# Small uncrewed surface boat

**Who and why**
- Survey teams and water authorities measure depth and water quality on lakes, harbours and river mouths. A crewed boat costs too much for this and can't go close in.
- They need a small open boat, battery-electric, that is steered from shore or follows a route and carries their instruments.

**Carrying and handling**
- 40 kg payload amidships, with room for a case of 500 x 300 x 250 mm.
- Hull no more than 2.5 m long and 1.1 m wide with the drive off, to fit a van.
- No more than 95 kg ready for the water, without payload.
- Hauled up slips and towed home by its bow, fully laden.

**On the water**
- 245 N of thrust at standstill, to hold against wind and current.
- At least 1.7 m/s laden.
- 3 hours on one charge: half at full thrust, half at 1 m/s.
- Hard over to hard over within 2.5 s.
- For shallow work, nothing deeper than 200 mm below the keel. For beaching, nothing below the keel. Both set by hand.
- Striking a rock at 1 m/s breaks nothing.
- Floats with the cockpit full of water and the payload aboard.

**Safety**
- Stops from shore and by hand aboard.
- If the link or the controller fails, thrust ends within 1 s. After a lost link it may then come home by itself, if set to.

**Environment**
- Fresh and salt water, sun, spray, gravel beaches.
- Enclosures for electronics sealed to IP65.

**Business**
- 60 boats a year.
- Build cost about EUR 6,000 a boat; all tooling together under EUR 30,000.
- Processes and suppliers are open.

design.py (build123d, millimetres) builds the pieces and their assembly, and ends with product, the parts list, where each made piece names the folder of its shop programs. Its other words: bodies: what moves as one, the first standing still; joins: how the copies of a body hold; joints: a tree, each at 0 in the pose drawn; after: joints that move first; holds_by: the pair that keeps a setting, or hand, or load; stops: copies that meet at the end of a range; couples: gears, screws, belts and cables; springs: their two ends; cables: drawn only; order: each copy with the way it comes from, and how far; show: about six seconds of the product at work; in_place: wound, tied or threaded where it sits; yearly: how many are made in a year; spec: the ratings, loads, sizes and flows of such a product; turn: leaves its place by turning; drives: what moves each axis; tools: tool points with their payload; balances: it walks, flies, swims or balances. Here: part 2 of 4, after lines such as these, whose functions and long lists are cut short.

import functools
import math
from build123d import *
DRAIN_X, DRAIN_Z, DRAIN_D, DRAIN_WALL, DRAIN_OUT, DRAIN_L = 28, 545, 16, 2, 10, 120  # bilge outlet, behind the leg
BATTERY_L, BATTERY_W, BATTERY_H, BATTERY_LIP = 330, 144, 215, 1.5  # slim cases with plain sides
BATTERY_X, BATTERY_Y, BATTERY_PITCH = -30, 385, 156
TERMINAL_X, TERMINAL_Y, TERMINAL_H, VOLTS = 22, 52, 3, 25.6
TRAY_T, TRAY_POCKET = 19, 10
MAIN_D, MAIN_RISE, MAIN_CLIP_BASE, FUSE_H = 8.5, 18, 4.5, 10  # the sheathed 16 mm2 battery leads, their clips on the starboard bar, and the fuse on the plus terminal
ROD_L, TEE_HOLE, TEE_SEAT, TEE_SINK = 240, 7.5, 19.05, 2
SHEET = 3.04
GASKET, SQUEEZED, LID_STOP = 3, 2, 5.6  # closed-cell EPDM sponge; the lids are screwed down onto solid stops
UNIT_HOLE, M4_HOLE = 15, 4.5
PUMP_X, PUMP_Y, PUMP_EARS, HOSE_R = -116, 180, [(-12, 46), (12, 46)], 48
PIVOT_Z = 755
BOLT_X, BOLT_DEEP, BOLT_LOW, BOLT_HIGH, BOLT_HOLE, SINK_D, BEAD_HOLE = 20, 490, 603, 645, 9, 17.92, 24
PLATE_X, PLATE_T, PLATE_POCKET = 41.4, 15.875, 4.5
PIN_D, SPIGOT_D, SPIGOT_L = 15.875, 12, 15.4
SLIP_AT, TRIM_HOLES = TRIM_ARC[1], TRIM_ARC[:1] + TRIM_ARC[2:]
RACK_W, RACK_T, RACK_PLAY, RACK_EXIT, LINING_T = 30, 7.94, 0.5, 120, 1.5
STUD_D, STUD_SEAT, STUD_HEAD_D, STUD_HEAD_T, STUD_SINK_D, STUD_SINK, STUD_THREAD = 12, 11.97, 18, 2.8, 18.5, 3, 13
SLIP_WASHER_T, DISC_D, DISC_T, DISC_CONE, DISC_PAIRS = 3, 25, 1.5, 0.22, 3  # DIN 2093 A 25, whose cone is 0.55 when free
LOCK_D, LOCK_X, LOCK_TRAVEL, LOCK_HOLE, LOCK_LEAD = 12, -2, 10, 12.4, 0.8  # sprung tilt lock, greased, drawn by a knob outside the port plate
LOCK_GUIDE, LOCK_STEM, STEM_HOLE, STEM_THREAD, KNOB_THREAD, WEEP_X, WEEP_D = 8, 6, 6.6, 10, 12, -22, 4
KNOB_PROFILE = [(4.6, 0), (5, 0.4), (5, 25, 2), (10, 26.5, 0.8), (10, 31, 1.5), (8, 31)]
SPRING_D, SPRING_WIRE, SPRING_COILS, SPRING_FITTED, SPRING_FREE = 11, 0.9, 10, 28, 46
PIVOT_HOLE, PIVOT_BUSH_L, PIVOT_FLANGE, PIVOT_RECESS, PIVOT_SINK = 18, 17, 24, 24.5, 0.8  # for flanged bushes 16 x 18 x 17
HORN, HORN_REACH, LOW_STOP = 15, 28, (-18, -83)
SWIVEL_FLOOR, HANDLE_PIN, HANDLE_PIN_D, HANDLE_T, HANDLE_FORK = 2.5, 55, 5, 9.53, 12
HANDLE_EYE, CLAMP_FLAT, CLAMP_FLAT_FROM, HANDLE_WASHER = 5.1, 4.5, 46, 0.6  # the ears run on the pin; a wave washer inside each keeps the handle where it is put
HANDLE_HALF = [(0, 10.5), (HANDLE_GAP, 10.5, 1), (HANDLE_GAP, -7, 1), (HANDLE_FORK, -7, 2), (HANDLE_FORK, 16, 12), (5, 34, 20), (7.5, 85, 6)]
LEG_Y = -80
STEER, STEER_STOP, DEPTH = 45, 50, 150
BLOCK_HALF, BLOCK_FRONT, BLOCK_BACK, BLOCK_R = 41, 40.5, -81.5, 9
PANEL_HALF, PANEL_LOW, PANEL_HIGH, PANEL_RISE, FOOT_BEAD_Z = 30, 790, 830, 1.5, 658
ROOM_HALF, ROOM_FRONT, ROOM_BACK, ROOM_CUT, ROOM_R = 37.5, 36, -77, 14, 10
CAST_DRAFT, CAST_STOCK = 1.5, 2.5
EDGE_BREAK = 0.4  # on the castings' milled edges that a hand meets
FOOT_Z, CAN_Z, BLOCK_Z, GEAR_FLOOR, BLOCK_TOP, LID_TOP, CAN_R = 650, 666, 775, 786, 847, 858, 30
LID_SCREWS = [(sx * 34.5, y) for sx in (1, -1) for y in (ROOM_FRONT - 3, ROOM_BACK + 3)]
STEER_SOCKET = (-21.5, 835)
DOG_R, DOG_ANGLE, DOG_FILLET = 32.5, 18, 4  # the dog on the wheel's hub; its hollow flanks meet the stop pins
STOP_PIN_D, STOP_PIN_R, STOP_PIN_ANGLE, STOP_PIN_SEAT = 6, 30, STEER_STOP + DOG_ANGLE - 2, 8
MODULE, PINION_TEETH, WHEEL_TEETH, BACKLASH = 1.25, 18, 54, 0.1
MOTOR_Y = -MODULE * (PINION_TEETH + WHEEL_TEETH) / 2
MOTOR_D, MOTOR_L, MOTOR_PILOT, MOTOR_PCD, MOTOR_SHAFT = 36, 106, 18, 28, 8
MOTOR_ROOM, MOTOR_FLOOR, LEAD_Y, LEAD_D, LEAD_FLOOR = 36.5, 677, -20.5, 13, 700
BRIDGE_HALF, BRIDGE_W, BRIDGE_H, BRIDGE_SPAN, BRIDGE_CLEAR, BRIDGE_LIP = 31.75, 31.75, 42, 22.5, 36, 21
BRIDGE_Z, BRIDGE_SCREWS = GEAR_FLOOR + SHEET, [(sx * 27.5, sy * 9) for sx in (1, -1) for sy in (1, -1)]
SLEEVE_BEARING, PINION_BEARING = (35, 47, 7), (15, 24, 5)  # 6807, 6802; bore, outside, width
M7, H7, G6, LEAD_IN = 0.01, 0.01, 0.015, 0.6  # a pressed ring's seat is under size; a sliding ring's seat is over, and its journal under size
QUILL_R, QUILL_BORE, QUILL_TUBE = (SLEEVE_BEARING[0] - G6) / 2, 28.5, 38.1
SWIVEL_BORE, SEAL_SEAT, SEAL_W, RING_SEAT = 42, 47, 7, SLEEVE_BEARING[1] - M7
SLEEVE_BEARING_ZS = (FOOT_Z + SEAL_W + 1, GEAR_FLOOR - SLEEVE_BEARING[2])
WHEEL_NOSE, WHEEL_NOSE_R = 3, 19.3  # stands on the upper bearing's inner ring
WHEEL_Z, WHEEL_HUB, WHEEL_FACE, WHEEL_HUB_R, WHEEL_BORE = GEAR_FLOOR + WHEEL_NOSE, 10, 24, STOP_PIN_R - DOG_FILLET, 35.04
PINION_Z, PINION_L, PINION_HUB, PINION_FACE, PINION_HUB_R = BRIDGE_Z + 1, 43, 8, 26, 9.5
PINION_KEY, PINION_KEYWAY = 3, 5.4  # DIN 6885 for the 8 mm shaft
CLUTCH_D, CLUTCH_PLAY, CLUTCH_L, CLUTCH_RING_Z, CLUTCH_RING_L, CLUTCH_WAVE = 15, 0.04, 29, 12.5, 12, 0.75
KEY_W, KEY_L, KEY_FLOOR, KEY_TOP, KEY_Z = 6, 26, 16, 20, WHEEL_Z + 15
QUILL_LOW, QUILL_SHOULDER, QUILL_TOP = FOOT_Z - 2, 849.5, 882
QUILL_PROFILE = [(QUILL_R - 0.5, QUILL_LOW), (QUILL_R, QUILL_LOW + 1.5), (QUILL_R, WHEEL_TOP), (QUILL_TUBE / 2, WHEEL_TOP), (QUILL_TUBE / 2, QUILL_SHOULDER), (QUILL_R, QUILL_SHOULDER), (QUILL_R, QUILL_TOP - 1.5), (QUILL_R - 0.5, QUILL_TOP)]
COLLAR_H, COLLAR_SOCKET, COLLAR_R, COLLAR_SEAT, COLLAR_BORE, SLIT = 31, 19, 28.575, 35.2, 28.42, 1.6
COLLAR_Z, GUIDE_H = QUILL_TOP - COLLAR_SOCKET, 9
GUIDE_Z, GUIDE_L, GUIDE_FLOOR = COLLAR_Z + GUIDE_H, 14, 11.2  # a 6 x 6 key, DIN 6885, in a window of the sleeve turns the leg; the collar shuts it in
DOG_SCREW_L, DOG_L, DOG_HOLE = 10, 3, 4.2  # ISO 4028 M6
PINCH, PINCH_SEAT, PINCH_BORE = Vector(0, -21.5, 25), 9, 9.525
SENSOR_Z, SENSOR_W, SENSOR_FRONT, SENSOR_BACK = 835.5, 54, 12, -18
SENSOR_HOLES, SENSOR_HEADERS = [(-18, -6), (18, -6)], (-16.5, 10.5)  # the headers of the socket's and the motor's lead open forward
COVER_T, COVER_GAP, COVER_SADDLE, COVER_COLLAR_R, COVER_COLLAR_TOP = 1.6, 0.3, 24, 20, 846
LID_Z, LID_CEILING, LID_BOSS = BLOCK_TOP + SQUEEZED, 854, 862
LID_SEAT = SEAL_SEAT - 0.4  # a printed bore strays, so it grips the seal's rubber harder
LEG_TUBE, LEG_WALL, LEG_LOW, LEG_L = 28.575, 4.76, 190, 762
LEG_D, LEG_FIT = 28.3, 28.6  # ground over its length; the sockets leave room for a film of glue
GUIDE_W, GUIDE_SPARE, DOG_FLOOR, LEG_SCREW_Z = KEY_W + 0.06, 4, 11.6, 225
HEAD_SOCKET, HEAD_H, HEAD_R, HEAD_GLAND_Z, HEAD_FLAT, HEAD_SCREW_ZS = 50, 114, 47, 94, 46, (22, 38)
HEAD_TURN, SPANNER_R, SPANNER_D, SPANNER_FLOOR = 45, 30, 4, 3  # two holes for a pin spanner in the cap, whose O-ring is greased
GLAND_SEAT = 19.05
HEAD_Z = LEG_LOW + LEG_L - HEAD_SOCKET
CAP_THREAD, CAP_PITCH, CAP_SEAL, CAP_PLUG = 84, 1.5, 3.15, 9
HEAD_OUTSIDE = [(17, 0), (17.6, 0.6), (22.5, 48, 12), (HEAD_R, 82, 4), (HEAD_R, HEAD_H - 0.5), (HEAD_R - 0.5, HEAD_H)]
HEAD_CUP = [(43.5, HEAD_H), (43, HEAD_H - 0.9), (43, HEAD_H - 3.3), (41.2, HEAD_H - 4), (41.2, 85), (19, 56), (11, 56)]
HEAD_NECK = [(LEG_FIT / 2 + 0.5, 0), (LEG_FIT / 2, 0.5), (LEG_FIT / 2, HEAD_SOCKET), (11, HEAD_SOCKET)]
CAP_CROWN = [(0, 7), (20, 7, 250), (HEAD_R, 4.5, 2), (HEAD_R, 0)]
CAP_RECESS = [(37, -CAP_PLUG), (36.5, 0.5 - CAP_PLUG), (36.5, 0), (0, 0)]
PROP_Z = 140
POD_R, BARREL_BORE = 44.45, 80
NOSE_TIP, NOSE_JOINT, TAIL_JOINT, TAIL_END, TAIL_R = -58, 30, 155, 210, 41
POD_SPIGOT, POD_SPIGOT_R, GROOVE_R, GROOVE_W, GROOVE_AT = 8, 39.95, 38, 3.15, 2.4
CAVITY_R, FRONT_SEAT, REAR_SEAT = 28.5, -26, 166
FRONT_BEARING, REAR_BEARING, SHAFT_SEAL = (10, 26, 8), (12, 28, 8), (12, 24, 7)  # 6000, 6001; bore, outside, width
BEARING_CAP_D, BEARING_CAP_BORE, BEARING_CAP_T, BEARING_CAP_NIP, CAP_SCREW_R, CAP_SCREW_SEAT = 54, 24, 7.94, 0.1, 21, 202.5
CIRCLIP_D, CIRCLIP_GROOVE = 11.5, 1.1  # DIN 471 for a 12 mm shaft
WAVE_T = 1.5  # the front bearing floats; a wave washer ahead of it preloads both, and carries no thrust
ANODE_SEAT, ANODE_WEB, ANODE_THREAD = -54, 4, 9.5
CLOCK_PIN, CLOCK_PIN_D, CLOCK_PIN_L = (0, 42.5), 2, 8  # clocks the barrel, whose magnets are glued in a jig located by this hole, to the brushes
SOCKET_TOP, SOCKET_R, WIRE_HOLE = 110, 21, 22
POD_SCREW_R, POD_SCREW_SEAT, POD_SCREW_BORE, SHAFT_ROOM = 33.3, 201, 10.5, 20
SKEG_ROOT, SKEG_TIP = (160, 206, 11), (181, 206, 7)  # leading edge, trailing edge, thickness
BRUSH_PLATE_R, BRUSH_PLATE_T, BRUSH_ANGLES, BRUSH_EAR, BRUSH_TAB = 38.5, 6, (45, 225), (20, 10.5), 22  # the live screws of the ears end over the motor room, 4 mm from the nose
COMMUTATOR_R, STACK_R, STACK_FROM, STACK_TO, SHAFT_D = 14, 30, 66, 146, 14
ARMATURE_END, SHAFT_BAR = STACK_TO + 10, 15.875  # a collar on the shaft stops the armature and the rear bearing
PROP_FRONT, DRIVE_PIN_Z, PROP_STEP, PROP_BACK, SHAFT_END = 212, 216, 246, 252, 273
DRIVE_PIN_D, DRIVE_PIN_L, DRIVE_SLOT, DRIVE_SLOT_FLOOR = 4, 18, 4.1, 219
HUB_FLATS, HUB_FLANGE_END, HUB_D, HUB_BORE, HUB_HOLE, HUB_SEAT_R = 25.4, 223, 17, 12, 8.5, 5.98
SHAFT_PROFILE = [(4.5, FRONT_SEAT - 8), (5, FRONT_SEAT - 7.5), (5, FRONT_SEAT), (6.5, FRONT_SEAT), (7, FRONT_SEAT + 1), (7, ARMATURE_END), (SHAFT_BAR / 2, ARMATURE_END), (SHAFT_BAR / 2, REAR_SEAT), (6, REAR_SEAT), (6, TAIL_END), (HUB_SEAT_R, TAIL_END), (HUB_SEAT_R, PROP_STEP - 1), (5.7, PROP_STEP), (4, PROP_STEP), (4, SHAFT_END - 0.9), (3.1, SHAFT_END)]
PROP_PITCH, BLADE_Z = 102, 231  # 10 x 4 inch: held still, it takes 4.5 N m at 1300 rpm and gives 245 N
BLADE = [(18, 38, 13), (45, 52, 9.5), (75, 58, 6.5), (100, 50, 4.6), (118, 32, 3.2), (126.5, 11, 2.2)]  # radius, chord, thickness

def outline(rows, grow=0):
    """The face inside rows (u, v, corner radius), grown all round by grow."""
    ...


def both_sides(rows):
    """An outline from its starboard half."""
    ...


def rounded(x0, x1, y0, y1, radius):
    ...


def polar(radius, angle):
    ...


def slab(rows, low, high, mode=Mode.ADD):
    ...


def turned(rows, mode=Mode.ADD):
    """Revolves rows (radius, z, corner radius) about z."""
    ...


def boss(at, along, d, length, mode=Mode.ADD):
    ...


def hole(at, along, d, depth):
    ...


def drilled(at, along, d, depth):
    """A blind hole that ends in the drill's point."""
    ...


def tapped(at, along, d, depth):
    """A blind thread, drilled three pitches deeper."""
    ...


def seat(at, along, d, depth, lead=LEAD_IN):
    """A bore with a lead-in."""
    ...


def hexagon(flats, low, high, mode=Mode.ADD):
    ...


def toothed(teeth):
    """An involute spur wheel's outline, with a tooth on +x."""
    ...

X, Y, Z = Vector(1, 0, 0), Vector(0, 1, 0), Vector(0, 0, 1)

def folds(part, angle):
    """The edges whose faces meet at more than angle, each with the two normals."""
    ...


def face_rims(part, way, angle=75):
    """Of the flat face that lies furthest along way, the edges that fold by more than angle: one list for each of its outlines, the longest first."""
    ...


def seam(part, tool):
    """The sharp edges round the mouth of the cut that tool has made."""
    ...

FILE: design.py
LOCK_NOSE, LOCK_STOP, LOCK_END = PLATE_X + RACK_T - LOCK_X, LOCK_TRAVEL - SPRING_FITTED, -BLOCK_HALF - STEM_THREAD - LOCK_X
LOCK_TAIL = [(LOCK_STEM / 2 - 0.7, LOCK_END), (LOCK_STEM / 2, LOCK_END + 0.7), (LOCK_STEM / 2, LOCK_STOP), (LOCK_GUIDE / 2, LOCK_STOP), (LOCK_GUIDE / 2, 0), (LOCK_D / 2 - 0.3, 0), (LOCK_D / 2, 0.3)]
LOCK_TIP = [(LOCK_D / 2, LOCK_NOSE - LOCK_LEAD), (LOCK_D / 2 - LOCK_LEAD, LOCK_NOSE)]


def make_lock_bolt():  # of full section wherever it is loaded; drawn back, the spring's guide stops on the bore's floor
    with BuildPart() as part:
        turned([(0, LOCK_END), *LOCK_TAIL, *LOCK_TIP, (0, LOCK_NOSE)])
    return part.part


def make_lock_knob():  # its neck rests on the housing, and ends the bolt's throw
    with BuildPart() as part:
        turned([(0, 0), *KNOB_PROFILE, (0, KNOB_PROFILE[-1][1])])
        tapped((0, 0, 0), Z, LOCK_STEM, KNOB_THREAD)
    return part.part


def make_lock_spring():
    return ring(SPRING_D - 2 * SPRING_WIRE, SPRING_D, 0, SPRING_FITTED)


def make_clamp_handle():  # folds about its pin
    with BuildPart() as part:
        slab(both_sides(HANDLE_HALF), 0, HANDLE_T)
        hole((-HANDLE_FORK, 0, HANDLE_T / 2), X, HANDLE_EYE, 2 * HANDLE_FORK)
    return part.part


# ================================================================ steering unit
BLOCK_OUTLINE = rounded(-BLOCK_HALF, BLOCK_HALF, BLOCK_BACK + 0.5, BLOCK_FRONT - 0.5, BLOCK_R - 1)
PIVOT_Y = -LEG_Y
LOCK_Y, LOCK_Z = PIVOT_Y + TRIM_HOLES[0][0], PIVOT_Z + TRIM_HOLES[0][1]
LOCK_FLOOR, FOOT_SHOULDER = LOCK_X - SPRING_FITTED, SLEEVE_BEARING_ZS[0] + SLEEVE_BEARING[2]
GEAR_ROOM = both_sides([(ROOM_HALF - ROOM_CUT, ROOM_BACK, ROOM_R), (ROOM_HALF, ROOM_BACK + ROOM_CUT, ROOM_R), (ROOM_HALF, ROOM_FRONT - ROOM_CUT, ROOM_R), (ROOM_HALF - ROOM_CUT, ROOM_FRONT, ROOM_R)])
STOP_PINS = [polar(STOP_PIN_R, 90 + side * STOP_PIN_ANGLE) for side in (1, -1)]
STEER_PORT, STEER_VENT = [(Vector(side * STEER_SOCKET[0], BLOCK_FRONT + STEER_SOCKET[0] * math.tan(math.radians(CAST_DRAFT)), STEER_SOCKET[1]), Y.rotate(Axis.Z, side * CAST_DRAFT)) for side in (1, -1)]
HEEL, HEEL_TOP, HEEL_CUTTER = PIVOT_Y + LOW_STOP[0] - PIN_D / 2, PIVOT_Z + LOW_STOP[1] + 12, 19.05
CAST_HEEL, CAST_HORN, LUG_LOW, LUG_TOP = HEEL + CAST_STOCK, PIVOT_Y + HORN + CAST_STOCK, LOCK_Z - 13, PIVOT_Z + 37
LUG = [(24, LUG_LOW, 6), (CAST_HEEL, LUG_LOW, 10), (CAST_HEEL, PIVOT_Z - 38, 15), (CAST_HORN, PIVOT_Z - 6, 15), (CAST_HORN, LUG_TOP, 5), (24, LUG_TOP)]
LUG_POCKET = [(31, LOCK_Z + 14, 5), (HEEL - 7, LOCK_Z + 14, 5), (HEEL - 7, PIVOT_Z - 36, 12), (PIVOT_Y - 17, PIVOT_Z - 17, 6), (PIVOT_Y - 17, BLOCK_Z - 5, 5), (31, BLOCK_Z - 5, 5)]
TOOLING_HOLES, TOOLING_D = [(39, LOCK_Z + 28), (47, PIVOT_Z)], 6.6  # in the web: they bolt the casting to its fixture
LUG_RIB, LUG_WEB, MOTOR_THREAD, LID_THREAD, FOOT_RELIEF = 13, 27, 6, 10, 2
FOOT_TRIM = 18  # the web is cut back to here beside the foot, so that it ends in a land


def drawn(rows, half):
    """A side profile (y, z) with draft to both sides of the parting."""
    with BuildPart(mode=Mode.PRIVATE) as part:
        extrude(Plane.YZ * outline(rows), half, dir=X)
        draft(part.faces().filter_by(Axis.X, reverse=True), Plane.YZ, CAST_DRAFT)
        mirror(about=Plane.YZ)
    return part.part


def inside_corners(part):
    return [e for e, (a, b) in folds(part, 20) if part.is_inside(e @ 0.5 + (a - b).normalized() * 0.3)]


def housing_form():
    """The steering housing as cast, solid, with stock on its top, foot, sides and tilt stops."""
    half = BLOCK_HALF + CAST_STOCK
    with BuildPart(mode=Mode.PRIVATE) as part:
        add(drawn(rounded(BLOCK_BACK, BLOCK_FRONT, BLOCK_Z, BLOCK_TOP + CAST_STOCK + 1, 0), half))
        fillet(part.edges().filter_by(lambda e: abs(e.tangent_at(0.5).Z) > 0.9 and abs((e @ 0.5).X) > 1), BLOCK_R + CAST_STOCK)
        add(drawn(LUG, half))  # tilt lug: its heel and its horn are the tilt stops
        with BuildPart():  # swivel tube and motor can
            with BuildSketch(Plane.XY.offset(CAN_Z)):
                SlotCenterPoint((0, MOTOR_Y / 2), (0, 0), 2 * CAN_R)
            can = extrude(amount=BLOCK_Z - CAN_Z + 2)
            fillet(can.faces().sort_by(Axis.Z)[0].edges(), CAN_R - 1)
            boss((0, 0, FOOT_Z - 10), Z, 2 * CAN_R - 1, 60)
            add(drawn(rounded(-100, 100, FOOT_Z - CAST_STOCK - 1, BLOCK_TOP, 0), half), mode=Mode.INTERSECT)
        add(drawn(rounded(0, LUG_WEB, LOCK_Z - 11, BLOCK_Z + 2, 0), LUG_WEB))
        fillet([e for e in inside_corners(part.part) if max((e @ 0).Z, (e @ 1).Z) > LEAD_FLOOR], 3)
        add(drawn(rounded(BLOCK_BACK - PANEL_RISE, BLOCK_BACK + 3, PANEL_LOW, PANEL_HIGH, 1), PANEL_HALF))
        with Locations((0, 0, FOOT_BEAD_Z)):
            Torus(CAN_R - 2, 3)
        for side in (1, -1):
            pocket = extrude(Plane.YZ.offset(side * LUG_RIB) * outline(LUG_POCKET), half, dir=X * side, taper=-CAST_DRAFT, mode=Mode.PRIVATE)
            add(pocket.fillet(3, pocket.faces().sort_by_distance((0, 40, PIVOT_Z - 50)).filter_by(Axis.X)[0].edges()), mode=Mode.SUBTRACT)
    return part.part


def make_steering_housing():
    with BuildPart() as part:
        add(housing_form())
        slab(rounded(-BLOCK_HALF, BLOCK_HALF, -200, 200, 0), LOCK_Z - 20, BLOCK_TOP, Mode.INTERSECT)
        with BuildSketch(Plane.XY.offset(FOOT_Z)):
            Circle(CAN_R + FOOT_RELIEF / 2)
            Rectangle(2 * BLOCK_HALF, 2 * FOOT_TRIM)
        extrude(amount=-20, mode=Mode.SUBTRACT)
        with BuildSketch(Plane.YZ):  # heel and horn are milled with the two bores, so that the lock finds its hole at either stop
            SlotCenterPoint((HEEL + HEEL_CUTTER / 2, LUG_LOW), (HEEL + HEEL_CUTTER / 2, HEEL_TOP), HEEL_CUTTER)
            add(outline(rounded(PIVOT_Y + HORN, CAST_HORN + 1, PIVOT_Z - 30, LUG_TOP + 1, 0)))
        extrude(amount=BLOCK_HALF, both=True, mode=Mode.SUBTRACT)
        for side in (1, -1):
            hole((side * BLOCK_HALF, PIVOT_Y, PIVOT_Z), -side * X, PIVOT_HOLE, BLOCK_HALF)
            hole((side * BLOCK_HALF, PIVOT_Y, PIVOT_Z), -side * X, PIVOT_RECESS, PIVOT_SINK)
        for y, z in TOOLING_HOLES:
            hole((LUG_RIB, y, z), -X, TOOLING_D, 2 * LUG_RIB)
        hole((BLOCK_HALF, LOCK_Y, LOCK_Z), -X, LOCK_HOLE, BLOCK_HALF - LOCK_FLOOR)
        hole((-BLOCK_HALF, LOCK_Y, LOCK_Z), X, STEM_HOLE, BLOCK_HALF)
        hole((WEEP_X, LOCK_Y, LOCK_Z), -Z, WEEP_D, 15)
        slab(GEAR_ROOM, GEAR_FLOOR, BLOCK_TOP, Mode.SUBTRACT)
        hole((0, 0, FOOT_Z), Z, SWIVEL_BORE, GEAR_FLOOR - FOOT_Z)
        seat((0, 0, FOOT_Z), Z, RING_SEAT, FOOT_SHOULDER - FOOT_Z)
        seat((0, 0, GEAR_FLOOR), -Z, RING_SEAT, SLEEVE_BEARING[2])
        hole((0, MOTOR_Y, GEAR_FLOOR), -Z, MOTOR_ROOM, GEAR_FLOOR - MOTOR_FLOOR)
        hole((0, MOTOR_Y + LEAD_Y, GEAR_FLOOR), -Z, LEAD_D, GEAR_FLOOR - LEAD_FLOOR)  # the motor's lead
        for x, y in BRIDGE_SCREWS:
            tapped((x, MOTOR_Y + y, GEAR_FLOOR), -Z, 3, MOTOR_THREAD)
        for at in STOP_PINS:
            drilled((*at, GEAR_FLOOR), -Z, STOP_PIN_D, STOP_PIN_SEAT + 0.5)
        for at in LID_SCREWS:
            tapped((*at, BLOCK_TOP), -Z, 3, LID_THREAD)
        for at, way in (STEER_PORT, STEER_VENT):
            hole(at + way, -way, 12, 13)
        for way in (X, -X):
            outside, pocket, *bores = face_rims(part.part, way)
            chamfer(outside + pocket, EDGE_BREAK)
        chamfer(face_rims(part.part, Z)[0], EDGE_BREAK)
        chamfer(max(face_rims(part.part, -Z)[0], key=lambda e: e.length), EDGE_BREAK)
    return part.part


LID_SCREW_Z = LID_TOP - 3.5


def make_steering_lid():  # carries only its seal, so it lifts off without a lead
    with BuildPart() as part:
        slab(BLOCK_OUTLINE, LID_Z, LID_TOP)
        fillet(part.faces().sort_by(Axis.Z)[-1].edges(), 2.5)
        extrude(Plane.XY.offset(BLOCK_TOP - 1.5) * outline(GEAR_ROOM, -0.3), SQUEEZED + 2)
        extrude(Plane.XY.offset(BLOCK_TOP - 1.5) * outline(GEAR_ROOM, -2.3), LID_CEILING - BLOCK_TOP + 1.5, mode=Mode.SUBTRACT)
        turned([(0, QUILL_SHOULDER + 0.4), (27.5, QUILL_SHOULDER + 0.4), (27.5, LID_BOSS - 2), (26, LID_BOSS), (0, LID_BOSS)])
        turned([(0, LID_Z), (QUILL_R + 0.4, LID_Z), (QUILL_R + 0.4, LID_BOSS - SEAL_W), (LID_SEAT / 2, LID_BOSS - SEAL_W), (LID_SEAT / 2, LID_BOSS - 0.6), (LID_SEAT / 2 + 0.6, LID_BOSS), (0, LID_BOSS)], Mode.SUBTRACT)
        for at in LID_SCREWS:
            boss((*at, LID_Z), -Z, LID_STOP, SQUEEZED)
            hole((*at, BLOCK_TOP), Z, 3.4, 12)
            hole((*at, LID_SCREW_Z), Z, 6.4, 5)
    return part.part


def make_steering_gasket():
    with BuildPart() as part:
        slab(BLOCK_OUTLINE, 0, GASKET)
        slab(GEAR_ROOM, 0, GASKET, Mode.SUBTRACT)
        for at in LID_SCREWS:
            hole(at, Z, LID_STOP + 0.2, GASKET)
    return part.part


QUILL_INSIDE = [(QUILL_BORE / 2 + 0.5, QUILL_TOP), (QUILL_BORE / 2, QUILL_TOP - 0.5), (QUILL_BORE / 2, QUILL_LOW + 0.5), (QUILL_BORE / 2 + 0.5, QUILL_LOW)]


def keyseat(floor, middle, length, width):
    """A round-ended slot along z, from its floor outward along y."""
    with BuildSketch(Plane.XZ.offset(-floor), mode=Mode.PRIVATE) as slot:
        with Locations((0, middle)):
            SlotOverall(length, width, rotation=90)
    extrude(slot.sketch, 10, dir=Y, mode=Mode.SUBTRACT)


def make_steering_sleeve():
    with BuildPart() as part:
        turned(QUILL_PROFILE + QUILL_INSIDE)
        keyseat(KEY_FLOOR, KEY_Z, KEY_L, KEY_W)  # for a 6 x 4 key, DIN 6885-3
        keyseat(GUIDE_FLOOR, GUIDE_Z, GUIDE_L, KEY_W)
        hole((0, 0, GUIDE_Z), X, DOG_HOLE, QUILL_TUBE)  # the collar's dog screw
    return part.part


WHEEL_TIP, PINION_TIP = MODULE * (WHEEL_TEETH + 2) / 2, MODULE * (PINION_TEETH + 2) / 2
KEYWAY_TO = KEY_TOP + 0.15


def wheel_hub():
    with BuildSketch(mode=Mode.PRIVATE) as hub:
        Circle(DOG_R)
        add(outline([(0, 0), polar(2 * DOG_R, -DOG_ANGLE), polar(2 * DOG_R, DOG_ANGLE)]), mode=Mode.INTERSECT)
        Circle(WHEEL_HUB_R)
        with Locations([polar(STOP_PIN_R, side * DOG_ANGLE) for side in (1, -1)]):
            Circle(DOG_FILLET, mode=Mode.SUBTRACT)
    return hub.face()


def make_steering_wheel():
    top = WHEEL_HUB + WHEEL_FACE
    with BuildPart() as part:
        extrude(Plane.XY.offset(WHEEL_HUB) * toothed(WHEEL_TEETH), WHEEL_FACE, dir=Z)
        extrude(wheel_hub(), WHEEL_HUB, dir=Z)
        boss((0, 0, 0), -Z, 2 * WHEEL_NOSE_R, WHEEL_NOSE)
        seat((0, 0, -WHEEL_NOSE), Z, WHEEL_BORE, WHEEL_NOSE + top, 0.3)
        slab(rounded(0, KEYWAY_TO, -KEY_W / 2, KEY_W / 2, 0), -WHEEL_NOSE, top, Mode.SUBTRACT)
    return part.part


JOURNAL_R, PINION_SHOULDER = (PINION_BEARING[0] - G6) / 2, BRIDGE_Z + BRIDGE_CLEAR - PINION_Z
PINION_JOURNAL = [(8.5, PINION_HUB + PINION_FACE), (8.5, PINION_SHOULDER), (JOURNAL_R, PINION_SHOULDER), (JOURNAL_R, PINION_L - 0.5), (JOURNAL_R - 0.5, PINION_L)]
LAND_R, CLUTCH_ROOM, CLUTCH_GROOVE = (CLUTCH_D - CLUTCH_PLAY) / 2, CLUTCH_L + 1, (CLUTCH_RING_Z, CLUTCH_RING_Z + CLUTCH_RING_L + 0.2)
CLUTCH_PROFILE = [(PINION_HUB_R, 0), (PINION_HUB_R, PINION_HUB), (LAND_R, PINION_HUB), (LAND_R, CLUTCH_L - 0.5), (LAND_R - 0.5, CLUTCH_L)]


def make_pinion():
    with BuildPart() as part:
        extrude(Plane.XY.offset(PINION_HUB) * toothed(PINION_TEETH), PINION_FACE, dir=Z)
        turned([(0, PINION_HUB + PINION_FACE), *PINION_JOURNAL, (0, PINION_L)])
        hole((0, 0, 0), Z, MOTOR_SHAFT, PINION_L)
        seat((0, 0, PINION_HUB), Z, CLUTCH_D, CLUTCH_ROOM - PINION_HUB)
    return part.part


def make_clutch_hub():  # keyed to the motor's shaft; the pinion runs on its two greased lands when the ring slips
    with BuildPart() as part:
        turned([(0, 0), *CLUTCH_PROFILE, (0, CLUTCH_L)])
        turned(rounded(CLUTCH_D / 2 - CLUTCH_WAVE, CLUTCH_D, *CLUTCH_GROOVE, 0), Mode.SUBTRACT)
        hole((0, 0, 0), Z, MOTOR_SHAFT, CLUTCH_L)
        slab(rounded(0, PINION_KEYWAY, -PINION_KEY / 2, PINION_KEY / 2, 0), 0, CLUTCH_L, Mode.SUBTRACT)
        hole((0, 0, PINION_HUB / 2), -X, 4, PINION_HUB_R)
    return part.part


def make_pinion_bridge():  # its bearing takes two thirds of the tooth force, and the gear motor's shaft none of the moment
    with BuildPart() as part:
        slab(rounded(-BRIDGE_HALF, BRIDGE_HALF, -BRIDGE_W / 2, BRIDGE_W / 2, 0), 0, BRIDGE_H)
        slab(rounded(-BRIDGE_SPAN, BRIDGE_SPAN, -BRIDGE_W, BRIDGE_W, 0), 0, BRIDGE_CLEAR, Mode.SUBTRACT)
        seat((0, 0, BRIDGE_CLEAR), Z, PINION_BEARING[1] - M7, PINION_BEARING[2])
        hole((0, 0, 0), Z, BRIDGE_LIP, BRIDGE_H)
        for at in BRIDGE_SCREWS:
            hole(at, Z, 3.4, BRIDGE_H)
        for at in SENSOR_HOLES:
            hole(at, Z, 3, BRIDGE_H)
    return part.part


def make_gear_cover():  # straddles the bridge, carries the sensor board, and parts both leads from the gears and the sleeve
    inside, top = BRIDGE_W / 2 + COVER_GAP, BRIDGE_H + COVER_T
    outside, leg = inside + COVER_T, (0, -MOTOR_Y, BRIDGE_CLEAR)
    with BuildPart() as part:
        extrude(Pos(leg) * outline(GEAR_ROOM, -2 * COVER_GAP), COVER_T, dir=Z)  # deck over the wheel
        split(bisect_by=Plane.XZ.offset(-inside), keep=Keep.BOTTOM)
        boss(leg, Z, 2 * (COVER_COLLAR_R + COVER_T), COVER_COLLAR_TOP - BRIDGE_Z - BRIDGE_CLEAR)
        hole(leg, Z, 2 * COVER_COLLAR_R, BRIDGE_H)
        slab(rounded(-BRIDGE_HALF, BRIDGE_HALF, inside, outside, 0), BRIDGE_CLEAR, top)
        slab(rounded(-BRIDGE_HALF, BRIDGE_HALF, -outside, -inside, 0), 1, top)  # skirt behind the pinion
        slab(rounded(-COVER_SADDLE, COVER_SADDLE, -inside, inside, 0), BRIDGE_H, top)
        hole((0, 0, BRIDGE_H), Z, BRIDGE_LIP, COVER_T)
        for at in SENSOR_HOLES:
            boss((*at, BRIDGE_H), Z, 7.5, SENSOR_Z - BRIDGE_Z - BRIDGE_H)
            hole((*at, BRIDGE_H), Z, 3.3, 5)
    return part.part


MOTOR_SCREWS = [polar(MOTOR_PCD / 2, 45 + 90 * k) for k in range(4)]


def make_motor_plate():
    with BuildPart() as part:
        slab(rounded(-33, 33, -18, 16.5, 2), 0, SHEET)
        hole((0, 0, 0), Z, MOTOR_PILOT + 0.2, SHEET)
        for at in MOTOR_SCREWS + BRIDGE_SCREWS:
            hole(at, Z, 3.4, SHEET)
    return part.part


COLLAR_OUTSIDE = [(COLLAR_R - 1, 0), (COLLAR_R, 1), (COLLAR_R, COLLAR_H - 1), (COLLAR_R - 1, COLLAR_H)]
COLLAR_INSIDE = [(COLLAR_BORE / 2, COLLAR_H), (COLLAR_BORE / 2, COLLAR_SOCKET + 0.5), (COLLAR_BORE / 2 + 0.5, COLLAR_SOCKET), (COLLAR_SEAT / 2, COLLAR_SOCKET), (COLLAR_SEAT / 2, 0.5), (COLLAR_SEAT / 2 + 0.5, 0)]


def make_depth_collar():  # sits on the sleeve and pinches the leg
    with BuildPart() as part:
        turned(COLLAR_OUTSIDE + COLLAR_INSIDE)
        slab(rounded(-SLIT / 2, SLIT / 2, -COLLAR_R - 1, 0, 0), 0, COLLAR_H, Mode.SUBTRACT)
        with BuildSketch(Plane.YZ.offset(PINCH_SEAT)):
            SlotCenterPoint((PINCH.Y - 10, PINCH.Z), (PINCH.Y, PINCH.Z), PINCH_BORE)
        extrude(amount=COLLAR_R, mode=Mode.SUBTRACT)
        hole(PINCH, X, 5.5, COLLAR_R)
        hole(PINCH, -X, 5, COLLAR_R)
        hole((0, 0, GUIDE_H), X, 6, COLLAR_R + 1)
    return part.part


# ================================================================ leg and head
GUIDE_LOW, GUIDE_TOP = GUIDE_Z - GUIDE_L / 2 - DEPTH - LEG_LOW, GUIDE_Z + GUIDE_L / 2 + GUIDE_SPARE - LEG_LOW
DOG_SEATS = [LEG_SCREW_Z, *[HEAD_Z + z for z in HEAD_SCREW_ZS]]
HEAD_SCREW_WAY = Y.rotate(Axis.Z, -HEAD_TURN)


def make_leg():
    with BuildPart() as part:
        boss((0, 0, 0), Z, LEG_D, LEG_L)
        hole((0, 0, 0), Z, LEG_TUBE - 2 * LEG_WALL, LEG_L)
        keyseat(GUIDE_FLOOR, (GUIDE_TOP + GUIDE_LOW) / 2, GUIDE_TOP - GUIDE_LOW, GUIDE_W)  # its lower end stops the leg when raised
        for z in DOG_SEATS:  # blind, in line with the keyway: dog screws hold and clock the pod and the head
            hole((0, DOG_FLOOR, z - LEG_LOW), Y, DOG_HOLE, DOG_L)
    return part.part


def make_head():
    with BuildPart() as part:
        turned(HEAD_OUTSIDE + HEAD_CUP + HEAD_NECK[::-1])
        hole((0, 0, HEAD_H), -Z, CAP_THREAD, CAP_PLUG + 1.5)
        for way in (X, Y):
            hole(Z * HEAD_GLAND_Z + way * HEAD_FLAT, way, GLAND_SEAT, 2)
            hole(Z * HEAD_GLAND_Z, way, 12, HEAD_R)
        for z in HEAD_SCREW_ZS:
            hole(Z * z, HEAD_SCREW_WAY, 6, HEAD_R)
    return part.part


CAP_SKIRT = [(CAP_THREAD / 2 - 1, 0), (CAP_THREAD / 2 - 1, -CAP_SEAL), (CAP_THREAD / 2, -CAP_SEAL), (CAP_THREAD / 2, 1 - CAP_PLUG), (CAP_THREAD / 2 - 1, -CAP_PLUG)]


def make_head_cap():
    with BuildPart() as part:
        turned(CAP_CROWN + CAP_SKIRT + CAP_RECESS)
        for side in (1, -1):
            drilled((side * SPANNER_R, 0, CAP_CROWN[0][1]), -Z, SPANNER_D, CAP_CROWN[0][1] - SPANNER_FLOOR)
    return part.part


# ================================================================ pod
NOSE_END, TAIL_START = NOSE_JOINT + POD_SPIGOT, TAIL_JOINT - POD_SPIGOT
POD_SCREWS = [(POD_SCREW_R, 0), (-POD_SCREW_R, 0)]
PLATE_SCREWS = [(0, POD_SCREW_R), (0, -POD_SCREW_R)]
POD_THREAD, PLATE_THREAD = 19, 7
SOCKET_FLOOR = LEG_LOW - PROP_Z


def spigot(joint, way):
    """A pod end's spigot with its O-ring groove, from the joint face outward."""
    rows = [(0, 0), (POD_SPIGOT_R, 0), (POD_SPIGOT_R, GROOVE_AT), (GROOVE_R, GROOVE_AT), (GROOVE_R, GROOVE_AT + GROOVE_W), (POD_SPIGOT_R, GROOVE_AT + GROOVE_W), (POD_SPIGOT_R, POD_SPIGOT - 0.5), (POD_SPIGOT_R - 0.5, POD_SPIGOT), (0, POD_SPIGOT)]
    turned([(r, joint + way * z) for r, z in rows])


def nose_form(end, top):
    """The nose as cast, solid, up to the faces that are machined."""
    with BuildPart(mode=Mode.PRIVATE) as part:
        with BuildSketch(Plane.XZ):
            with Locations((0, 0)):
                Ellipse(POD_R, -NOSE_TIP)
            split(bisect_by=Plane.XZ, keep=Keep.TOP)
            split(bisect_by=Plane.YZ, keep=Keep.TOP)
            Rectangle(POD_R, end, align=Align.MIN)
        revolve(axis=Axis.Z)
        socket = [(0, 10), (SOCKET_R + 4, 10), (SOCKET_R + 4, 50, 150), (SOCKET_R, 82, 150), (SOCKET_R, top), (0, top)]
        revolve(outline(socket).rotate(Axis.Y, 90), Axis.Y)
        fillet([e for e in seam(part.part, Solid.revolve(outline(socket), 360, Axis.Y)) if (e @ 0.5).Y < top - 1], 4)
    return part.part

def make_pod_nose():
    with BuildPart() as part:
        add(nose_form(NOSE_JOINT, SOCKET_TOP))
        spigot(NOSE_JOINT, 1)
        split(bisect_by=Plane.XY.offset(ANODE_SEAT))
        tapped((0, 0, ANODE_SEAT), Z, 5, ANODE_THREAD)
        drilled((*CLOCK_PIN, NOSE_JOINT), -Z, CLOCK_PIN_D, CLOCK_PIN_L / 2 + 0.5)
        hole((0, 0, FRONT_SEAT), Z, 2 * CAVITY_R, NOSE_END - FRONT_SEAT)
        seat((0, 0, FRONT_SEAT), -Z, FRONT_BEARING[1] + H7, FRONT_BEARING[2] + WAVE_T)
        hole((0, 0, FRONT_SEAT), -Z, SHAFT_ROOM, FRONT_BEARING[2] + WAVE_T + 1)
        seat((0, SOCKET_TOP, 0), -Y, LEG_FIT, SOCKET_TOP - SOCKET_FLOOR)
        hole((0, 0, 0), Y, WIRE_HOLE, SOCKET_TOP)
        for at in POD_SCREWS:
            tapped((*at, NOSE_END), -Z, 5, POD_THREAD)
        for at in PLATE_SCREWS:
            tapped((*at, NOSE_END), -Z, 3, PLATE_THREAD)
        hole(Y * (LEG_SCREW_Z - PROP_Z), -Z, 6, 30)
    return part.part


def tail_form(start, end):
    """The tail with its skeg as cast, between the faces that are machined."""
    with BuildPart(mode=Mode.PRIVATE) as part:
        for y, (front, back, thick) in ((TAIL_R - 4, SKEG_ROOT), (PROP_Z, SKEG_TIP)):
            with BuildSketch(Plane.XZ.offset(y)):
                add(outline(both_sides([(thick / 2 - 1.4, front, 1.9), (thick / 2, front + 0.4 * (back - front), 30), (1.9, back, 1.7)])))
        skeg = loft(ruled=True)
        turned([(0, start), (POD_R, start), (POD_R, TAIL_JOINT + 22, 150), (TAIL_R, TAIL_END), *([(TAIL_R - 0.3, end)] if end > TAIL_END else []), (0, end)])
        fillet([e for e in seam(part.part, skeg) if max(abs((e @ t).Y) for t in (0, 1)) < POD_R + 1], 2.5)
    return part.part


SEAL_DEPTH, TAIL_FLOOR, REAR_SHOULDER = 2 * SHAFT_SEAL[2], REAR_SEAT + BEARING_CAP_NIP, REAR_SEAT + REAR_BEARING[2]
CAP_SCREWS = [(0, CAP_SCREW_R), (0, -CAP_SCREW_R)]
TAIL_SCREWS = [(*at, z) for places, z in ((POD_SCREWS, POD_SCREW_SEAT), (CAP_SCREWS, CAP_SCREW_SEAT)) for at in places]


def make_pod_tail():
    with BuildPart() as part:
        add(tail_form(TAIL_JOINT, TAIL_END))
        spigot(TAIL_JOINT, -1)
        hole((0, 0, TAIL_FLOOR), -Z, 2 * CAVITY_R, 30)
        seat((0, 0, TAIL_FLOOR), Z, REAR_BEARING[1] + H7, REAR_SHOULDER - TAIL_FLOOR)
        hole((0, 0, REAR_SEAT), Z, SHAFT_ROOM, 60)
        seat((0, 0, TAIL_END), -Z, SHAFT_SEAL[1], SEAL_DEPTH)
        for at in TAIL_SCREWS:
            hole(at, -Z, 5.5, 70)
            seat((*at[:2], TAIL_END), -Z, POD_SCREW_BORE, TAIL_END - at[2], EDGE_BREAK)
        chamfer(face_rims(part.part, Z)[0], EDGE_BREAK)
    return part.part


def make_bearing_cap():  # goes onto the shaft before the rear bearing; a guide stud in one thread clocks it while the tail goes on
    with BuildPart() as part:
        add(ring(BEARING_CAP_BORE, BEARING_CAP_D, 0, BEARING_CAP_T))
        for at in CAP_SCREWS:
            hole(at, Z, 5, BEARING_CAP_T)
    return part.part


BARREL_INSIDE = [(BARREL_BORE / 2 + 0.7, TAIL_JOINT), (BARREL_BORE / 2, TAIL_JOINT - 1.5), (BARREL_BORE / 2, NOSE_JOINT + 1.5), (BARREL_BORE / 2 + 0.7, NOSE_JOINT)]


def make_pod_barrel():  # the motor's flux ring, zinc-plated all over under its paint
    with BuildPart() as part:
        turned([(POD_R, NOSE_JOINT), (POD_R, TAIL_JOINT), *BARREL_INSIDE])
        drilled((*CLOCK_PIN, NOSE_JOINT), Z, CLOCK_PIN_D + 0.1, CLOCK_PIN_L / 2 + 0.5)
    return part.part


def make_propeller_shaft():
    with BuildPart() as part:
        turned([(0, SHAFT_PROFILE[0][1]), *SHAFT_PROFILE, (0, SHAFT_END)])
        turned(rounded(CIRCLIP_D / 2, SHAFT_D, REAR_SHOULDER, REAR_SHOULDER + CIRCLIP_GROOVE, 0), Mode.SUBTRACT)
        hole((0, -SHAFT_D / 2, DRIVE_PIN_Z), Y, DRIVE_PIN_D, SHAFT_D)
    return part.part


EAR_SCREWS = [tuple(Vector(BRUSH_EAR[0], side * BRUSH_EAR[1]).rotate(Axis.Z, a))[:2] for a in BRUSH_ANGLES for side in (1, -1)]
BRUSH_PLATE_HOLES = [(POD_SCREWS, 5.5), (PLATE_SCREWS, 3.4), ([polar(BRUSH_TAB, a) for a in BRUSH_ANGLES], 7)]
BRUSH_PLATE_BORE = 31


def make_brush_plate():
    with BuildPart() as part:
        boss((0, 0, 0), Z, 2 * BRUSH_PLATE_R, BRUSH_PLATE_T)
        for places, d in [([(0, 0)], BRUSH_PLATE_BORE), (EAR_SCREWS, 3), *BRUSH_PLATE_HOLES]:
            for at in places:
                hole(at, Z, d, BRUSH_PLATE_T)
    return part.part


HUB_BARREL = [(HUB_D / 2, HUB_FLANGE_END), (HUB_D / 2, PROP_BACK - 1), (HUB_D / 2 - 0.5, PROP_BACK)]


def make_propeller_hub():  # the nut clamps its end wall on the shaft's shoulder with 10 N m, metal on metal; the pin drives it, and its hexagon the propeller
    with BuildPart() as part:
        hexagon(HUB_FLATS, PROP_FRONT, HUB_FLANGE_END)
        turned([(0, HUB_FLANGE_END), *HUB_BARREL, (0, PROP_BACK)])  # knurled
        seat((0, 0, PROP_FRONT), Z, HUB_BORE, PROP_STEP - PROP_FRONT)
        hole((0, 0, PROP_STEP), Z, HUB_HOLE, PROP_BACK - PROP_STEP)
        slab(rounded(-DRIVE_SLOT / 2, DRIVE_SLOT / 2, -HUB_FLATS, HUB_FLATS, 0), PROP_FRONT, DRIVE_SLOT_FLOOR, Mode.SUBTRACT)
    return part.part


def make_propeller():  # two blades, right-handed; pressed onto its hub, between the hexagon and the nut's washer
    with BuildPart() as part:
        for radius, chord, thick in BLADE:
            with BuildSketch(Plane.YZ.offset(radius)):
                with Locations((0, BLADE_Z)):
                    Ellipse(chord / 2, thick / 2, rotation=math.degrees(math.atan(PROP_PITCH / (2 * math.pi * radius))))
        blade = loft(mode=Mode.PRIVATE)
        turned([(0, PROP_FRONT), (TAIL_R - 1, PROP_FRONT), (TAIL_R - 3, PROP_FRONT + 18, 30), (22, PROP_BACK, 4), (0, PROP_BACK)])
        add([blade, blade.rotate(Axis.Z, 180)])
        hexagon(HUB_FLATS + 0.2, PROP_FRONT, HUB_FLANGE_END, Mode.SUBTRACT)
        seat((0, 0, HUB_FLANGE_END), Z, HUB_D - 0.06, PROP_BACK - HUB_FLANGE_END)
    return part.part


# ================================================================ standard parts
def screw(d, length, head, socket=0, point=0.12):
    """A screw from the rows of its head; the shank points to -z."""
    with BuildPart() as part:
        turned([(0, -length), (d / 2 - point * d, -length), (d / 2, min(point * d, 0.6) - length if point < 0.2 else 0.8 * d - length), *head, (0, head[-1][1])])
        if socket:
            hexagon(socket, head[-1][1] - 0.45 * d, head[-1][1], Mode.SUBTRACT)
    return part.part


def cap_screw(d, length):
    r, key = {3: (2.75, 2.5), 4: (3.5, 3), 5: (4.25, 4)}[d]
    return screw(d, length, [(d / 2, 0), (r, 0), (r, 0.9 * d), (0.9 * r, d)], key)


def button_screw(d, length):
    r, key = {3: (2.85, 2), 6: (5.25, 4), 8: (7, 5)}[d]
    return screw(d, length, [(d / 2, 0), (r, 0), (r, 0.08 * d), (0.9 * r, 0.22 * d), (0.4 * r, 0.55 * d)], key * 0.99)


def countersunk_screw(length):
    return screw(8, length, [(4, 4 - SINK_D / 2), (SINK_D / 2, 0)], 5)


def pan_screw(length):
    return screw(3, length, [(1.5, 0), (2.8, 0), (2.8, 1.1), (1.6, 2.4)], 1.5)


def tapping_screw(length):
    return screw(4.2, length, [(2.1, 0), (4, 0), (4, 2), (2.6, 3.5)], 2.5, point=0.4)


def set_screw(d, length):
    return screw(d, length, [(d / 2, 0)], d / 2)


def dog_screw():
    tip, root = -DOG_SCREW_L, DOG_L - DOG_SCREW_L
    with BuildPart() as part:
        turned([(0, tip), (2, tip), (2, root), (2.4, root), (3, root + 0.6), (3, 0), (0, 0)])
        hexagon(3, -3, 0, Mode.SUBTRACT)
    return part.part


def tie_rod():
    with BuildPart() as part:
        turned([(0, -ROD_L), (2.4, -ROD_L), (3, 0.6 - ROD_L), (3, 0), (0, 0)])
    return part.part


def tee_nut():
    with BuildPart() as part:
        turned([(3, -1.4), (9.4, -1.4), (9.4, 0), (TEE_HOLE / 2 + 0.02, 0), (TEE_HOLE / 2 + 0.02, 9), (3, 9)])
    return part.part


def star_knob():
    with BuildPart() as part:
        boss((0, 0, 0), Z, 14, 10)
        boss((0, 0, 10), Z, 32, 9)
        with PolarLocations(18, 5):
            Cylinder(6, 40, mode=Mode.SUBTRACT)
        hole((0, 0, 0), Z, 6, 14)
    return part.part


def pivot_bush():
    with BuildPart() as part:
        turned([(8.02, 1), (PIVOT_FLANGE / 2, 1), (PIVOT_FLANGE / 2, 0), (PIVOT_HOLE / 2 + 0.02, 0), (PIVOT_HOLE / 2 + 0.02, 1.5 - PIVOT_BUSH_L), (8.7, 1 - PIVOT_BUSH_L), (8.02, 1 - PIVOT_BUSH_L)])
    return part.part


def hex_bolt(length):
    with BuildPart() as part:
        hexagon(13, 0, 5.3)
        turned([(0, -length), (3.4, -length), (4, 0.6 - length), (4, 0), (0, 0)])
    return part.part


def ring(bore, outside, low, high):
    with BuildPart() as part:
        boss((0, 0, low), Z, outside, high - low)
        if bore:
            hole((0, 0, low), Z, bore, high - low)
    return part.part


def nut(d, flats, high, collar=0):
    with BuildPart() as part:
        hexagon(flats, 0, high)
        if collar:
            turned([(0, high), (0.47 * flats, high), (0.4 * flats, high + collar), (0, high + collar)])
        hole((0, 0, 0), Z, d, high + collar)
    return part.part


def dowel(d, length):
    with BuildPart() as part:
        turned([(0, 0), (0.4 * d, 0), (d / 2, 0.1 * d), (d / 2, length - 0.1 * d), (0.4 * d, length), (0, length)])
    return part.part


def circlip():
    with BuildPart() as part:
        boss((0, 0, 0), Z, 14.9, 1)
        for side in (1, -1):
            boss(polar(7.2, side * 20), Z, 3.6, 1)
            hole(polar(7.4, side * 20), Z, 1.7, 1)
        hole((0, 0, 0), Z, CIRCLIP_D, 1)
        slab(rounded(0, 10, -0.8, 0.8, 0), 0, 1, Mode.SUBTRACT)
    return part.part


def tolerance_ring():  # a split band, with its waves at their free height
    r, wave = CLUTCH_D / 2 - CLUTCH_WAVE, CLUTCH_WAVE + 0.05
    with BuildPart() as part:
        add(ring(2 * r, 2 * r + 0.6, 0, CLUTCH_RING_L))
        for angle in range(20, 360, 20):
            boss((*polar(r + 0.05 + wave / 2, angle), 1.5), Z, wave, CLUTCH_RING_L - 3)
        slab(rounded(0, CLUTCH_D, -0.6, 0.6, 0), 0, CLUTCH_RING_L, Mode.SUBTRACT)
    return part.part


def disc_springs():  # nested pairs, set against each other, as fitted
    bore, rim, pair = STUD_D / 2 + 0.1, DISC_D / 2, 2 * DISC_T
    with BuildPart() as part:
        for k in range(DISC_PAIRS):
            inner, outer = [k * (pair + DISC_CONE) + rise for rise in (DISC_CONE, 0)[::(-1) ** k]]
            under = [(bore, inner), (bore + 1, inner), (rim - 1, outer), (rim, outer)]
            turned(under + [(r, z + pair) for r, z in under[::-1]])
    return part.part


def o_ring(bore, cord):
    with BuildPart() as part:
        Torus((bore + cord) / 2, cord / 2)
    return part.part


def bearing_rings(bore, outside, width):  # the row of balls is drawn as a bead on the inner ring
    race, ball = (bore + 0.32 * (outside - bore)) / 2, 0.1 * (outside - bore)
    with BuildPart() as inner:
        add(ring(bore, 2 * race, 0, width))
        turned(rounded(bore / 2, race + ball, width / 2 - ball, width / 2 + ball, 0))
    with BuildPart() as outer:
        add(ring(2 * race + 0.1, outside, 0, width))
        turned(rounded(race, race + ball + 0.05, width / 2 - ball - 0.03, width / 2 + ball + 0.03, 0), Mode.SUBTRACT)
    return inner.part, outer.part


def lip_seal(bore, outside, width):  # its open side, +z, faces the water
    r, big = bore / 2, outside / 2
    with BuildPart() as part:
        turned([(r + 0.6, 0), (big, 0), (big, width), (big - 1.6, width), (big - 1.6, 1.6), (r + 2.2, 1.6), (r + 2, width - 1), (r + 0.6, width - 1), (r - 0.2, width - 2.4), (r + 0.6, 2.4)])
    return part.part


GLAND_H = {12: 22, 16: 25}


def gland(d, cable):
    flats, body, high = d + 3, {12: 16.7, 16: 21.2}[d] / 2, GLAND_H[d]
    with BuildPart() as part:
        turned([(0, -8), (d / 2, -8), (d / 2, 0), (0.48 * d, 0), (0.48 * d, 5.5), (body, 5.5), (body, high - 6, 3), (0.48 * d, high), (0, high)])
        hexagon(flats, 0, 3.5)
        hole((0, 0, -8), Z, cable, high + 8)
    return part.part


# ================================================================ bought units
def battery():
    x, y = BATTERY_L / 2, BATTERY_W / 2
    with BuildPart() as part:
        slab(rounded(-x, x, -y, y, 8), BATTERY_H - 24, BATTERY_H)
        chamfer(part.faces().sort_by(Axis.Z)[-1].edges(), 2)
        slab(rounded(BATTERY_LIP - x, x - BATTERY_LIP, BATTERY_LIP - y, y - BATTERY_LIP, 8), 0, BATTERY_H - 24)
        for side in (1, -1):
            with Locations((side * x, 0, BATTERY_H - 45)):
                Box(24, 90, 24, mode=Mode.SUBTRACT)  # hand grip
            boss((side * TERMINAL_X, -TERMINAL_Y, BATTERY_H), Z, 20, TERMINAL_H)
            hole((side * TERMINAL_X, -TERMINAL_Y, BATTERY_H + TERMINAL_H), -Z, 8, 12)
    return part.part


LUG_T, LUG_RISE = 2.5, 25
LUG_WAY = Vector(polar(1, LUG_RISE)[0], 0, polar(1, LUG_RISE)[1])
LUG_ROOT = Vector(15, 0, 5)


def ring_lug():
    with BuildPart() as part:
        slab(rounded(-8, 20, -8, 8, 7), 0, LUG_T)
        boss(LUG_ROOT, LUG_WAY, 9.5, 16)
        hole((0, 0, 0), Z, 8.4, LUG_T)
    return part.part


def terminal_fuse():  # a cube fuse between terminal and lug
    with BuildPart() as part:
        slab(rounded(-11, 11, -11, 11, 3), 0, FUSE_H - TERMINAL_H)
        boss((0, 0, 0), Z, 20, FUSE_H)
        hole((0, 0, 0), Z, 8.4, FUSE_H)
    return part.part


def fuse_bush():  # insulates the bolt from the lug, so that it doesn't bridge the fuse
    with BuildPart() as part:
        turned([(4.02, -TERMINAL_H), (4.19, -TERMINAL_H), (4.19, LUG_T), (8, LUG_T), (8, LUG_T + 1), (4.02, LUG_T + 1)])
    return part.part


def main_clip():  # the lead snaps in from above, over the screw
    with BuildPart() as part:
        slab(rounded(-6, 6, -6.5, 6.5, 2), 0, MAIN_RISE + 4)
        hole((-6, 0, MAIN_RISE), X, MAIN_D, 12)
        slab(rounded(-6, 6, -3.6, 3.6, 0), MAIN_RISE, MAIN_RISE + 4, Mode.SUBTRACT)
        hole((0, 0, 0), Z, M4_HOLE, MAIN_CLIP_BASE)
        hole((0, 0, MAIN_CLIP_BASE), Z, 7.6, MAIN_RISE)
    return part.part


LINK_HALF = BATTERY_PITCH / 2 - TERMINAL_Y


def terminal_boot():  # springs over the terminal's boss
    root = Plane(LUG_ROOT - LUG_WAY * 10, z_dir=LUG_WAY)
    with BuildPart() as part:
        add(Solid.make_cone(11, 6.5, 27, root))
        turned([(0, -TERMINAL_H), (11.5, -TERMINAL_H), (11.5, 12.5, 3), (0, 12.5)])
        split(bisect_by=Plane.XY.offset(-TERMINAL_H))
        hole((0, 0, -TERMINAL_H), Z, 19.6, TERMINAL_H + 9)
        add(Solid.make_cylinder(5, 30, root), mode=Mode.SUBTRACT)
        slab(rounded(0, 20.5, -8.2, 8.2, 4), -TERMINAL_H, LUG_T + 0.3, Mode.SUBTRACT)
        start, end = root.origin, root.origin + LUG_WAY * 35
        extrude(Plane.XZ * outline([(start.X, -TERMINAL_H), (end.X, -TERMINAL_H), (end.X, end.Z), (start.X, start.Z)]), 4.9, both=True, mode=Mode.SUBTRACT)
    return part.part


def power_unit(width, length, high, posts, tabs=()):
    """A potted unit with terminal posts on top and two M4 inserts below."""
    with BuildPart() as part:
        slab(rounded(-width / 2, width / 2, -length / 2, length / 2, 3), 0, high)
        for places, d in ((posts, 8), (tabs, 4)):
            for at in places:
                boss((*at, high), Z, d, 6)
        for side in (1, -1):
            hole((0, side * UNIT_HOLE, 0), Z, 4, 7)
    return part.part


def isolator():
    with BuildPart() as part:
        slab(rounded(-17, 17, -17, 17, 8), -32, 0)
        boss((0, 0, 0), Z, 22, 11)
        hole((0, 0, 11), -Z, 8, 10)
        hole((0, 0, 1), Z, 14, 3.1)  # bayonet: the key comes out only when turned off
        slab(rounded(-2, 2, -6.5, 6.5, 0), 1, 11, Mode.SUBTRACT)
        for side in (1, -1):
            boss((side * 9, 0, -32), -Z, 8, 8)
    return part.part


def isolator_bezel():
    with BuildPart() as part:
        turned([(11, 0), (24, 0), (24, 4), (20, 9), (11, 9)])
    return part.part


def isolator_key():
    with BuildPart() as part:
        extrude(Plane.XZ * outline([(-5, 0), (5, 0), (12, 8, 3), (12, 18, 4), (-12, 18, 4), (-12, 8, 3)]), 3, both=True)
        boss((0, 0, 2), -Z, 7.9, 12)
        slab(rounded(-6, 6, -1.5, 1.5, 0), -10, -7)
    return part.part


def stop_contacts():
    with BuildPart() as part:
        slab(rounded(-15, 15, -18, 18, 2), -38, 0)
        hole((0, 0, 0), -Z, 22, 10)
    return part.part


def stop_paddle():  # for a 22 mm panel hole
    with BuildPart() as part:
        slab(rounded(-46, 46, -19, 22, 4), 5, 10)
        fillet(part.faces().sort_by(Axis.Z)[-1].edges(), 2)
        boss((0, 0, 0), Z, 30, 5)
        boss((0, 0, 0), -Z, 22, SHEET + 8)
    return part.part


def key_switch():
    with BuildPart() as part:
        turned([(0, -14), (6, -14), (6, 0), (9, 0), (9, 5), (4, 5), (4, 9), (10, 9), (10, 14, 2), (0, 14)])
    return part.part


def module(width, length, high):
    with BuildPart() as part:
        slab(rounded(-width / 2, width / 2, -length / 2, length / 2, 2), 0, high)
    return part.part


PUMP_OUTLET = Vector(DRAIN_X - 2 * HOSE_R - PUMP_X, 0, 42)


def bilge_pump():  # stands in the bilge, and is screwed to the tray by its side bracket
    with BuildPart() as part:
        turned([(0, 0), (30, 0), (30, 30, 3), (24, 34), (24, 92, 8), (0, 92)])
        slab(rounded(-19, 19, 0, PUMP_EARS[0][1] + 7, 4), TRAY_T, TRAY_T + SHEET)
        boss((0, 0, 20), X, 16, PUMP_OUTLET.X + 3)
        boss(PUMP_OUTLET, -Z, 18, 32)
        for at in PUMP_EARS:
            hole((*at, TRAY_T), Z, 4.6, SHEET)
    return part.part


def breather():
    with BuildPart() as part:
        turned([(0, -9), (6, -9), (6, 0), (7.5, 0), (7.5, 6, 1.5), (0, 6)])
        hexagon(16, 0, 3)
    return part.part


def antenna():
    with BuildPart() as part:
        turned([(0, -9), (6, -9), (6, 0), (9, 0), (9, 3), (7.5, 15, 4), (0, 15)])
        hexagon(19, 0, 3)
    return part.part


FLANGE, COUPLING, SOCKET_TAIL = 4, 9, 9  # of the panel sockets
MOTOR_PLUG_OUT, STEER_PLUG_L = Vector(28, 0, 16), 42


def panel_socket(d):
    """Screws into a wall; the plug's coupling nut screws onto its nose."""
    with BuildPart() as part:
        boss((0, 0, -SOCKET_TAIL), Z, d, SOCKET_TAIL + FLANGE + COUPLING)
        hexagon(d + 3, 0, FLANGE)
    return part.part


def motor_plug():
    with BuildPart() as part:
        turned([(0, 0), (11, 0), (11, 10), (9.5, 10), (9.5, 24, 4), (0, 24)])
        boss(Z * MOTOR_PLUG_OUT.Z, X, 11, MOTOR_PLUG_OUT.X)
        hole((0, 0, 0), Z, 16, COUPLING + 0.5)
    return part.part


def steering_plug():
    with BuildPart() as part:
        turned([(0, 0), (7.5, 0), (7.5, 12), (6.8, 12), (6.8, 32), (4.2, STEER_PLUG_L), (0, STEER_PLUG_L)])
        hole((0, 0, 0), Z, 12, COUPLING + 0.5)
    return part.part


def charge_socket():  # with its cap on
    with BuildPart() as part:
        turned([(0, -14), (10, -14), (10, 0), (10.5, 0), (10.5, 6), (12.5, 6), (12.5, 20, 2), (0, 20)])
        hexagon(25, 0, FLANGE)
    return part.part


CLIP_LOOP = Vector(17, 0, 8.5)


def cable_clip():
    with BuildPart() as part:
        slab(rounded(-6, CLIP_LOOP.X, -6, 6, 1), 0, 2)
        boss(CLIP_LOOP - Y * 5.5, Y, 16.6, 11)
        hole(CLIP_LOOP - Y * 7, Y, 13.6, 14)
        hole((0, 0, 0), Z, 4.6, 2)
    return part.part


def gearmotor():
    with BuildPart() as part:
        turned([(0, -MOTOR_L), (17, -MOTOR_L), (17, -88), (17.6, -88), (17.6, -45), (MOTOR_D / 2, -45), (MOTOR_D / 2, 0), (MOTOR_PILOT / 2, 0), (MOTOR_PILOT / 2, 2), (0, 2)])
        slab(rounded(-3.5, 3.5, -25, -15, 1), 24 - MOTOR_L, 34 - MOTOR_L)  # terminal block
        hole((0, 0, 2), -Z, MOTOR_SHAFT + 0.06, 14)
        for at in MOTOR_SCREWS:
            hole(at, -Z, 3, 6.5)
    return part.part


def gearmotor_shaft():
    with BuildPart() as part:
        boss((0, 0, -12), Z, MOTOR_SHAFT - 0.02, 37)
        slab(rounded(0, PINION_KEYWAY - 0.2, 0.01 - PINION_KEY / 2, PINION_KEY / 2 - 0.01, 0), 6, 22)  # its key
    return part.part


def key(length, high):
    with BuildPart() as part:
        with BuildSketch():
            SlotOverall(length - 0.04, KEY_W - 0.02, rotation=90)
        extrude(amount=high)
    return part.part


def armature():
    bore = SHAFT_D / 2 - 0.02  # pressed on
    with BuildPart() as part:
        turned([(bore, 42), (COMMUTATOR_R, 42), (COMMUTATOR_R, 57), (25, 57, 6), (25, STACK_FROM), (STACK_R, STACK_FROM), (STACK_R, STACK_TO), (25, STACK_TO), (25, ARMATURE_END, 6), (bore, ARMATURE_END)])
        with PolarLocations(STACK_R, 12), Locations((0, 0, (STACK_FROM + STACK_TO) / 2)):
            Box(6, 2.5, STACK_TO - STACK_FROM, mode=Mode.SUBTRACT)  # slot mouths
    return part.part


def field_magnets():  # two ferrite arcs with the through-bolts between them, drawn as one piece
    with BuildPart() as part:
        turned(rounded(STACK_R + 0.7, BARREL_BORE / 2 - 0.03, STACK_FROM - 3, STACK_TO, 0))
        slab(rounded(-36.5, 36.5, -11, 11, 0), STACK_FROM - 3, STACK_TO, Mode.SUBTRACT)
    return part.part
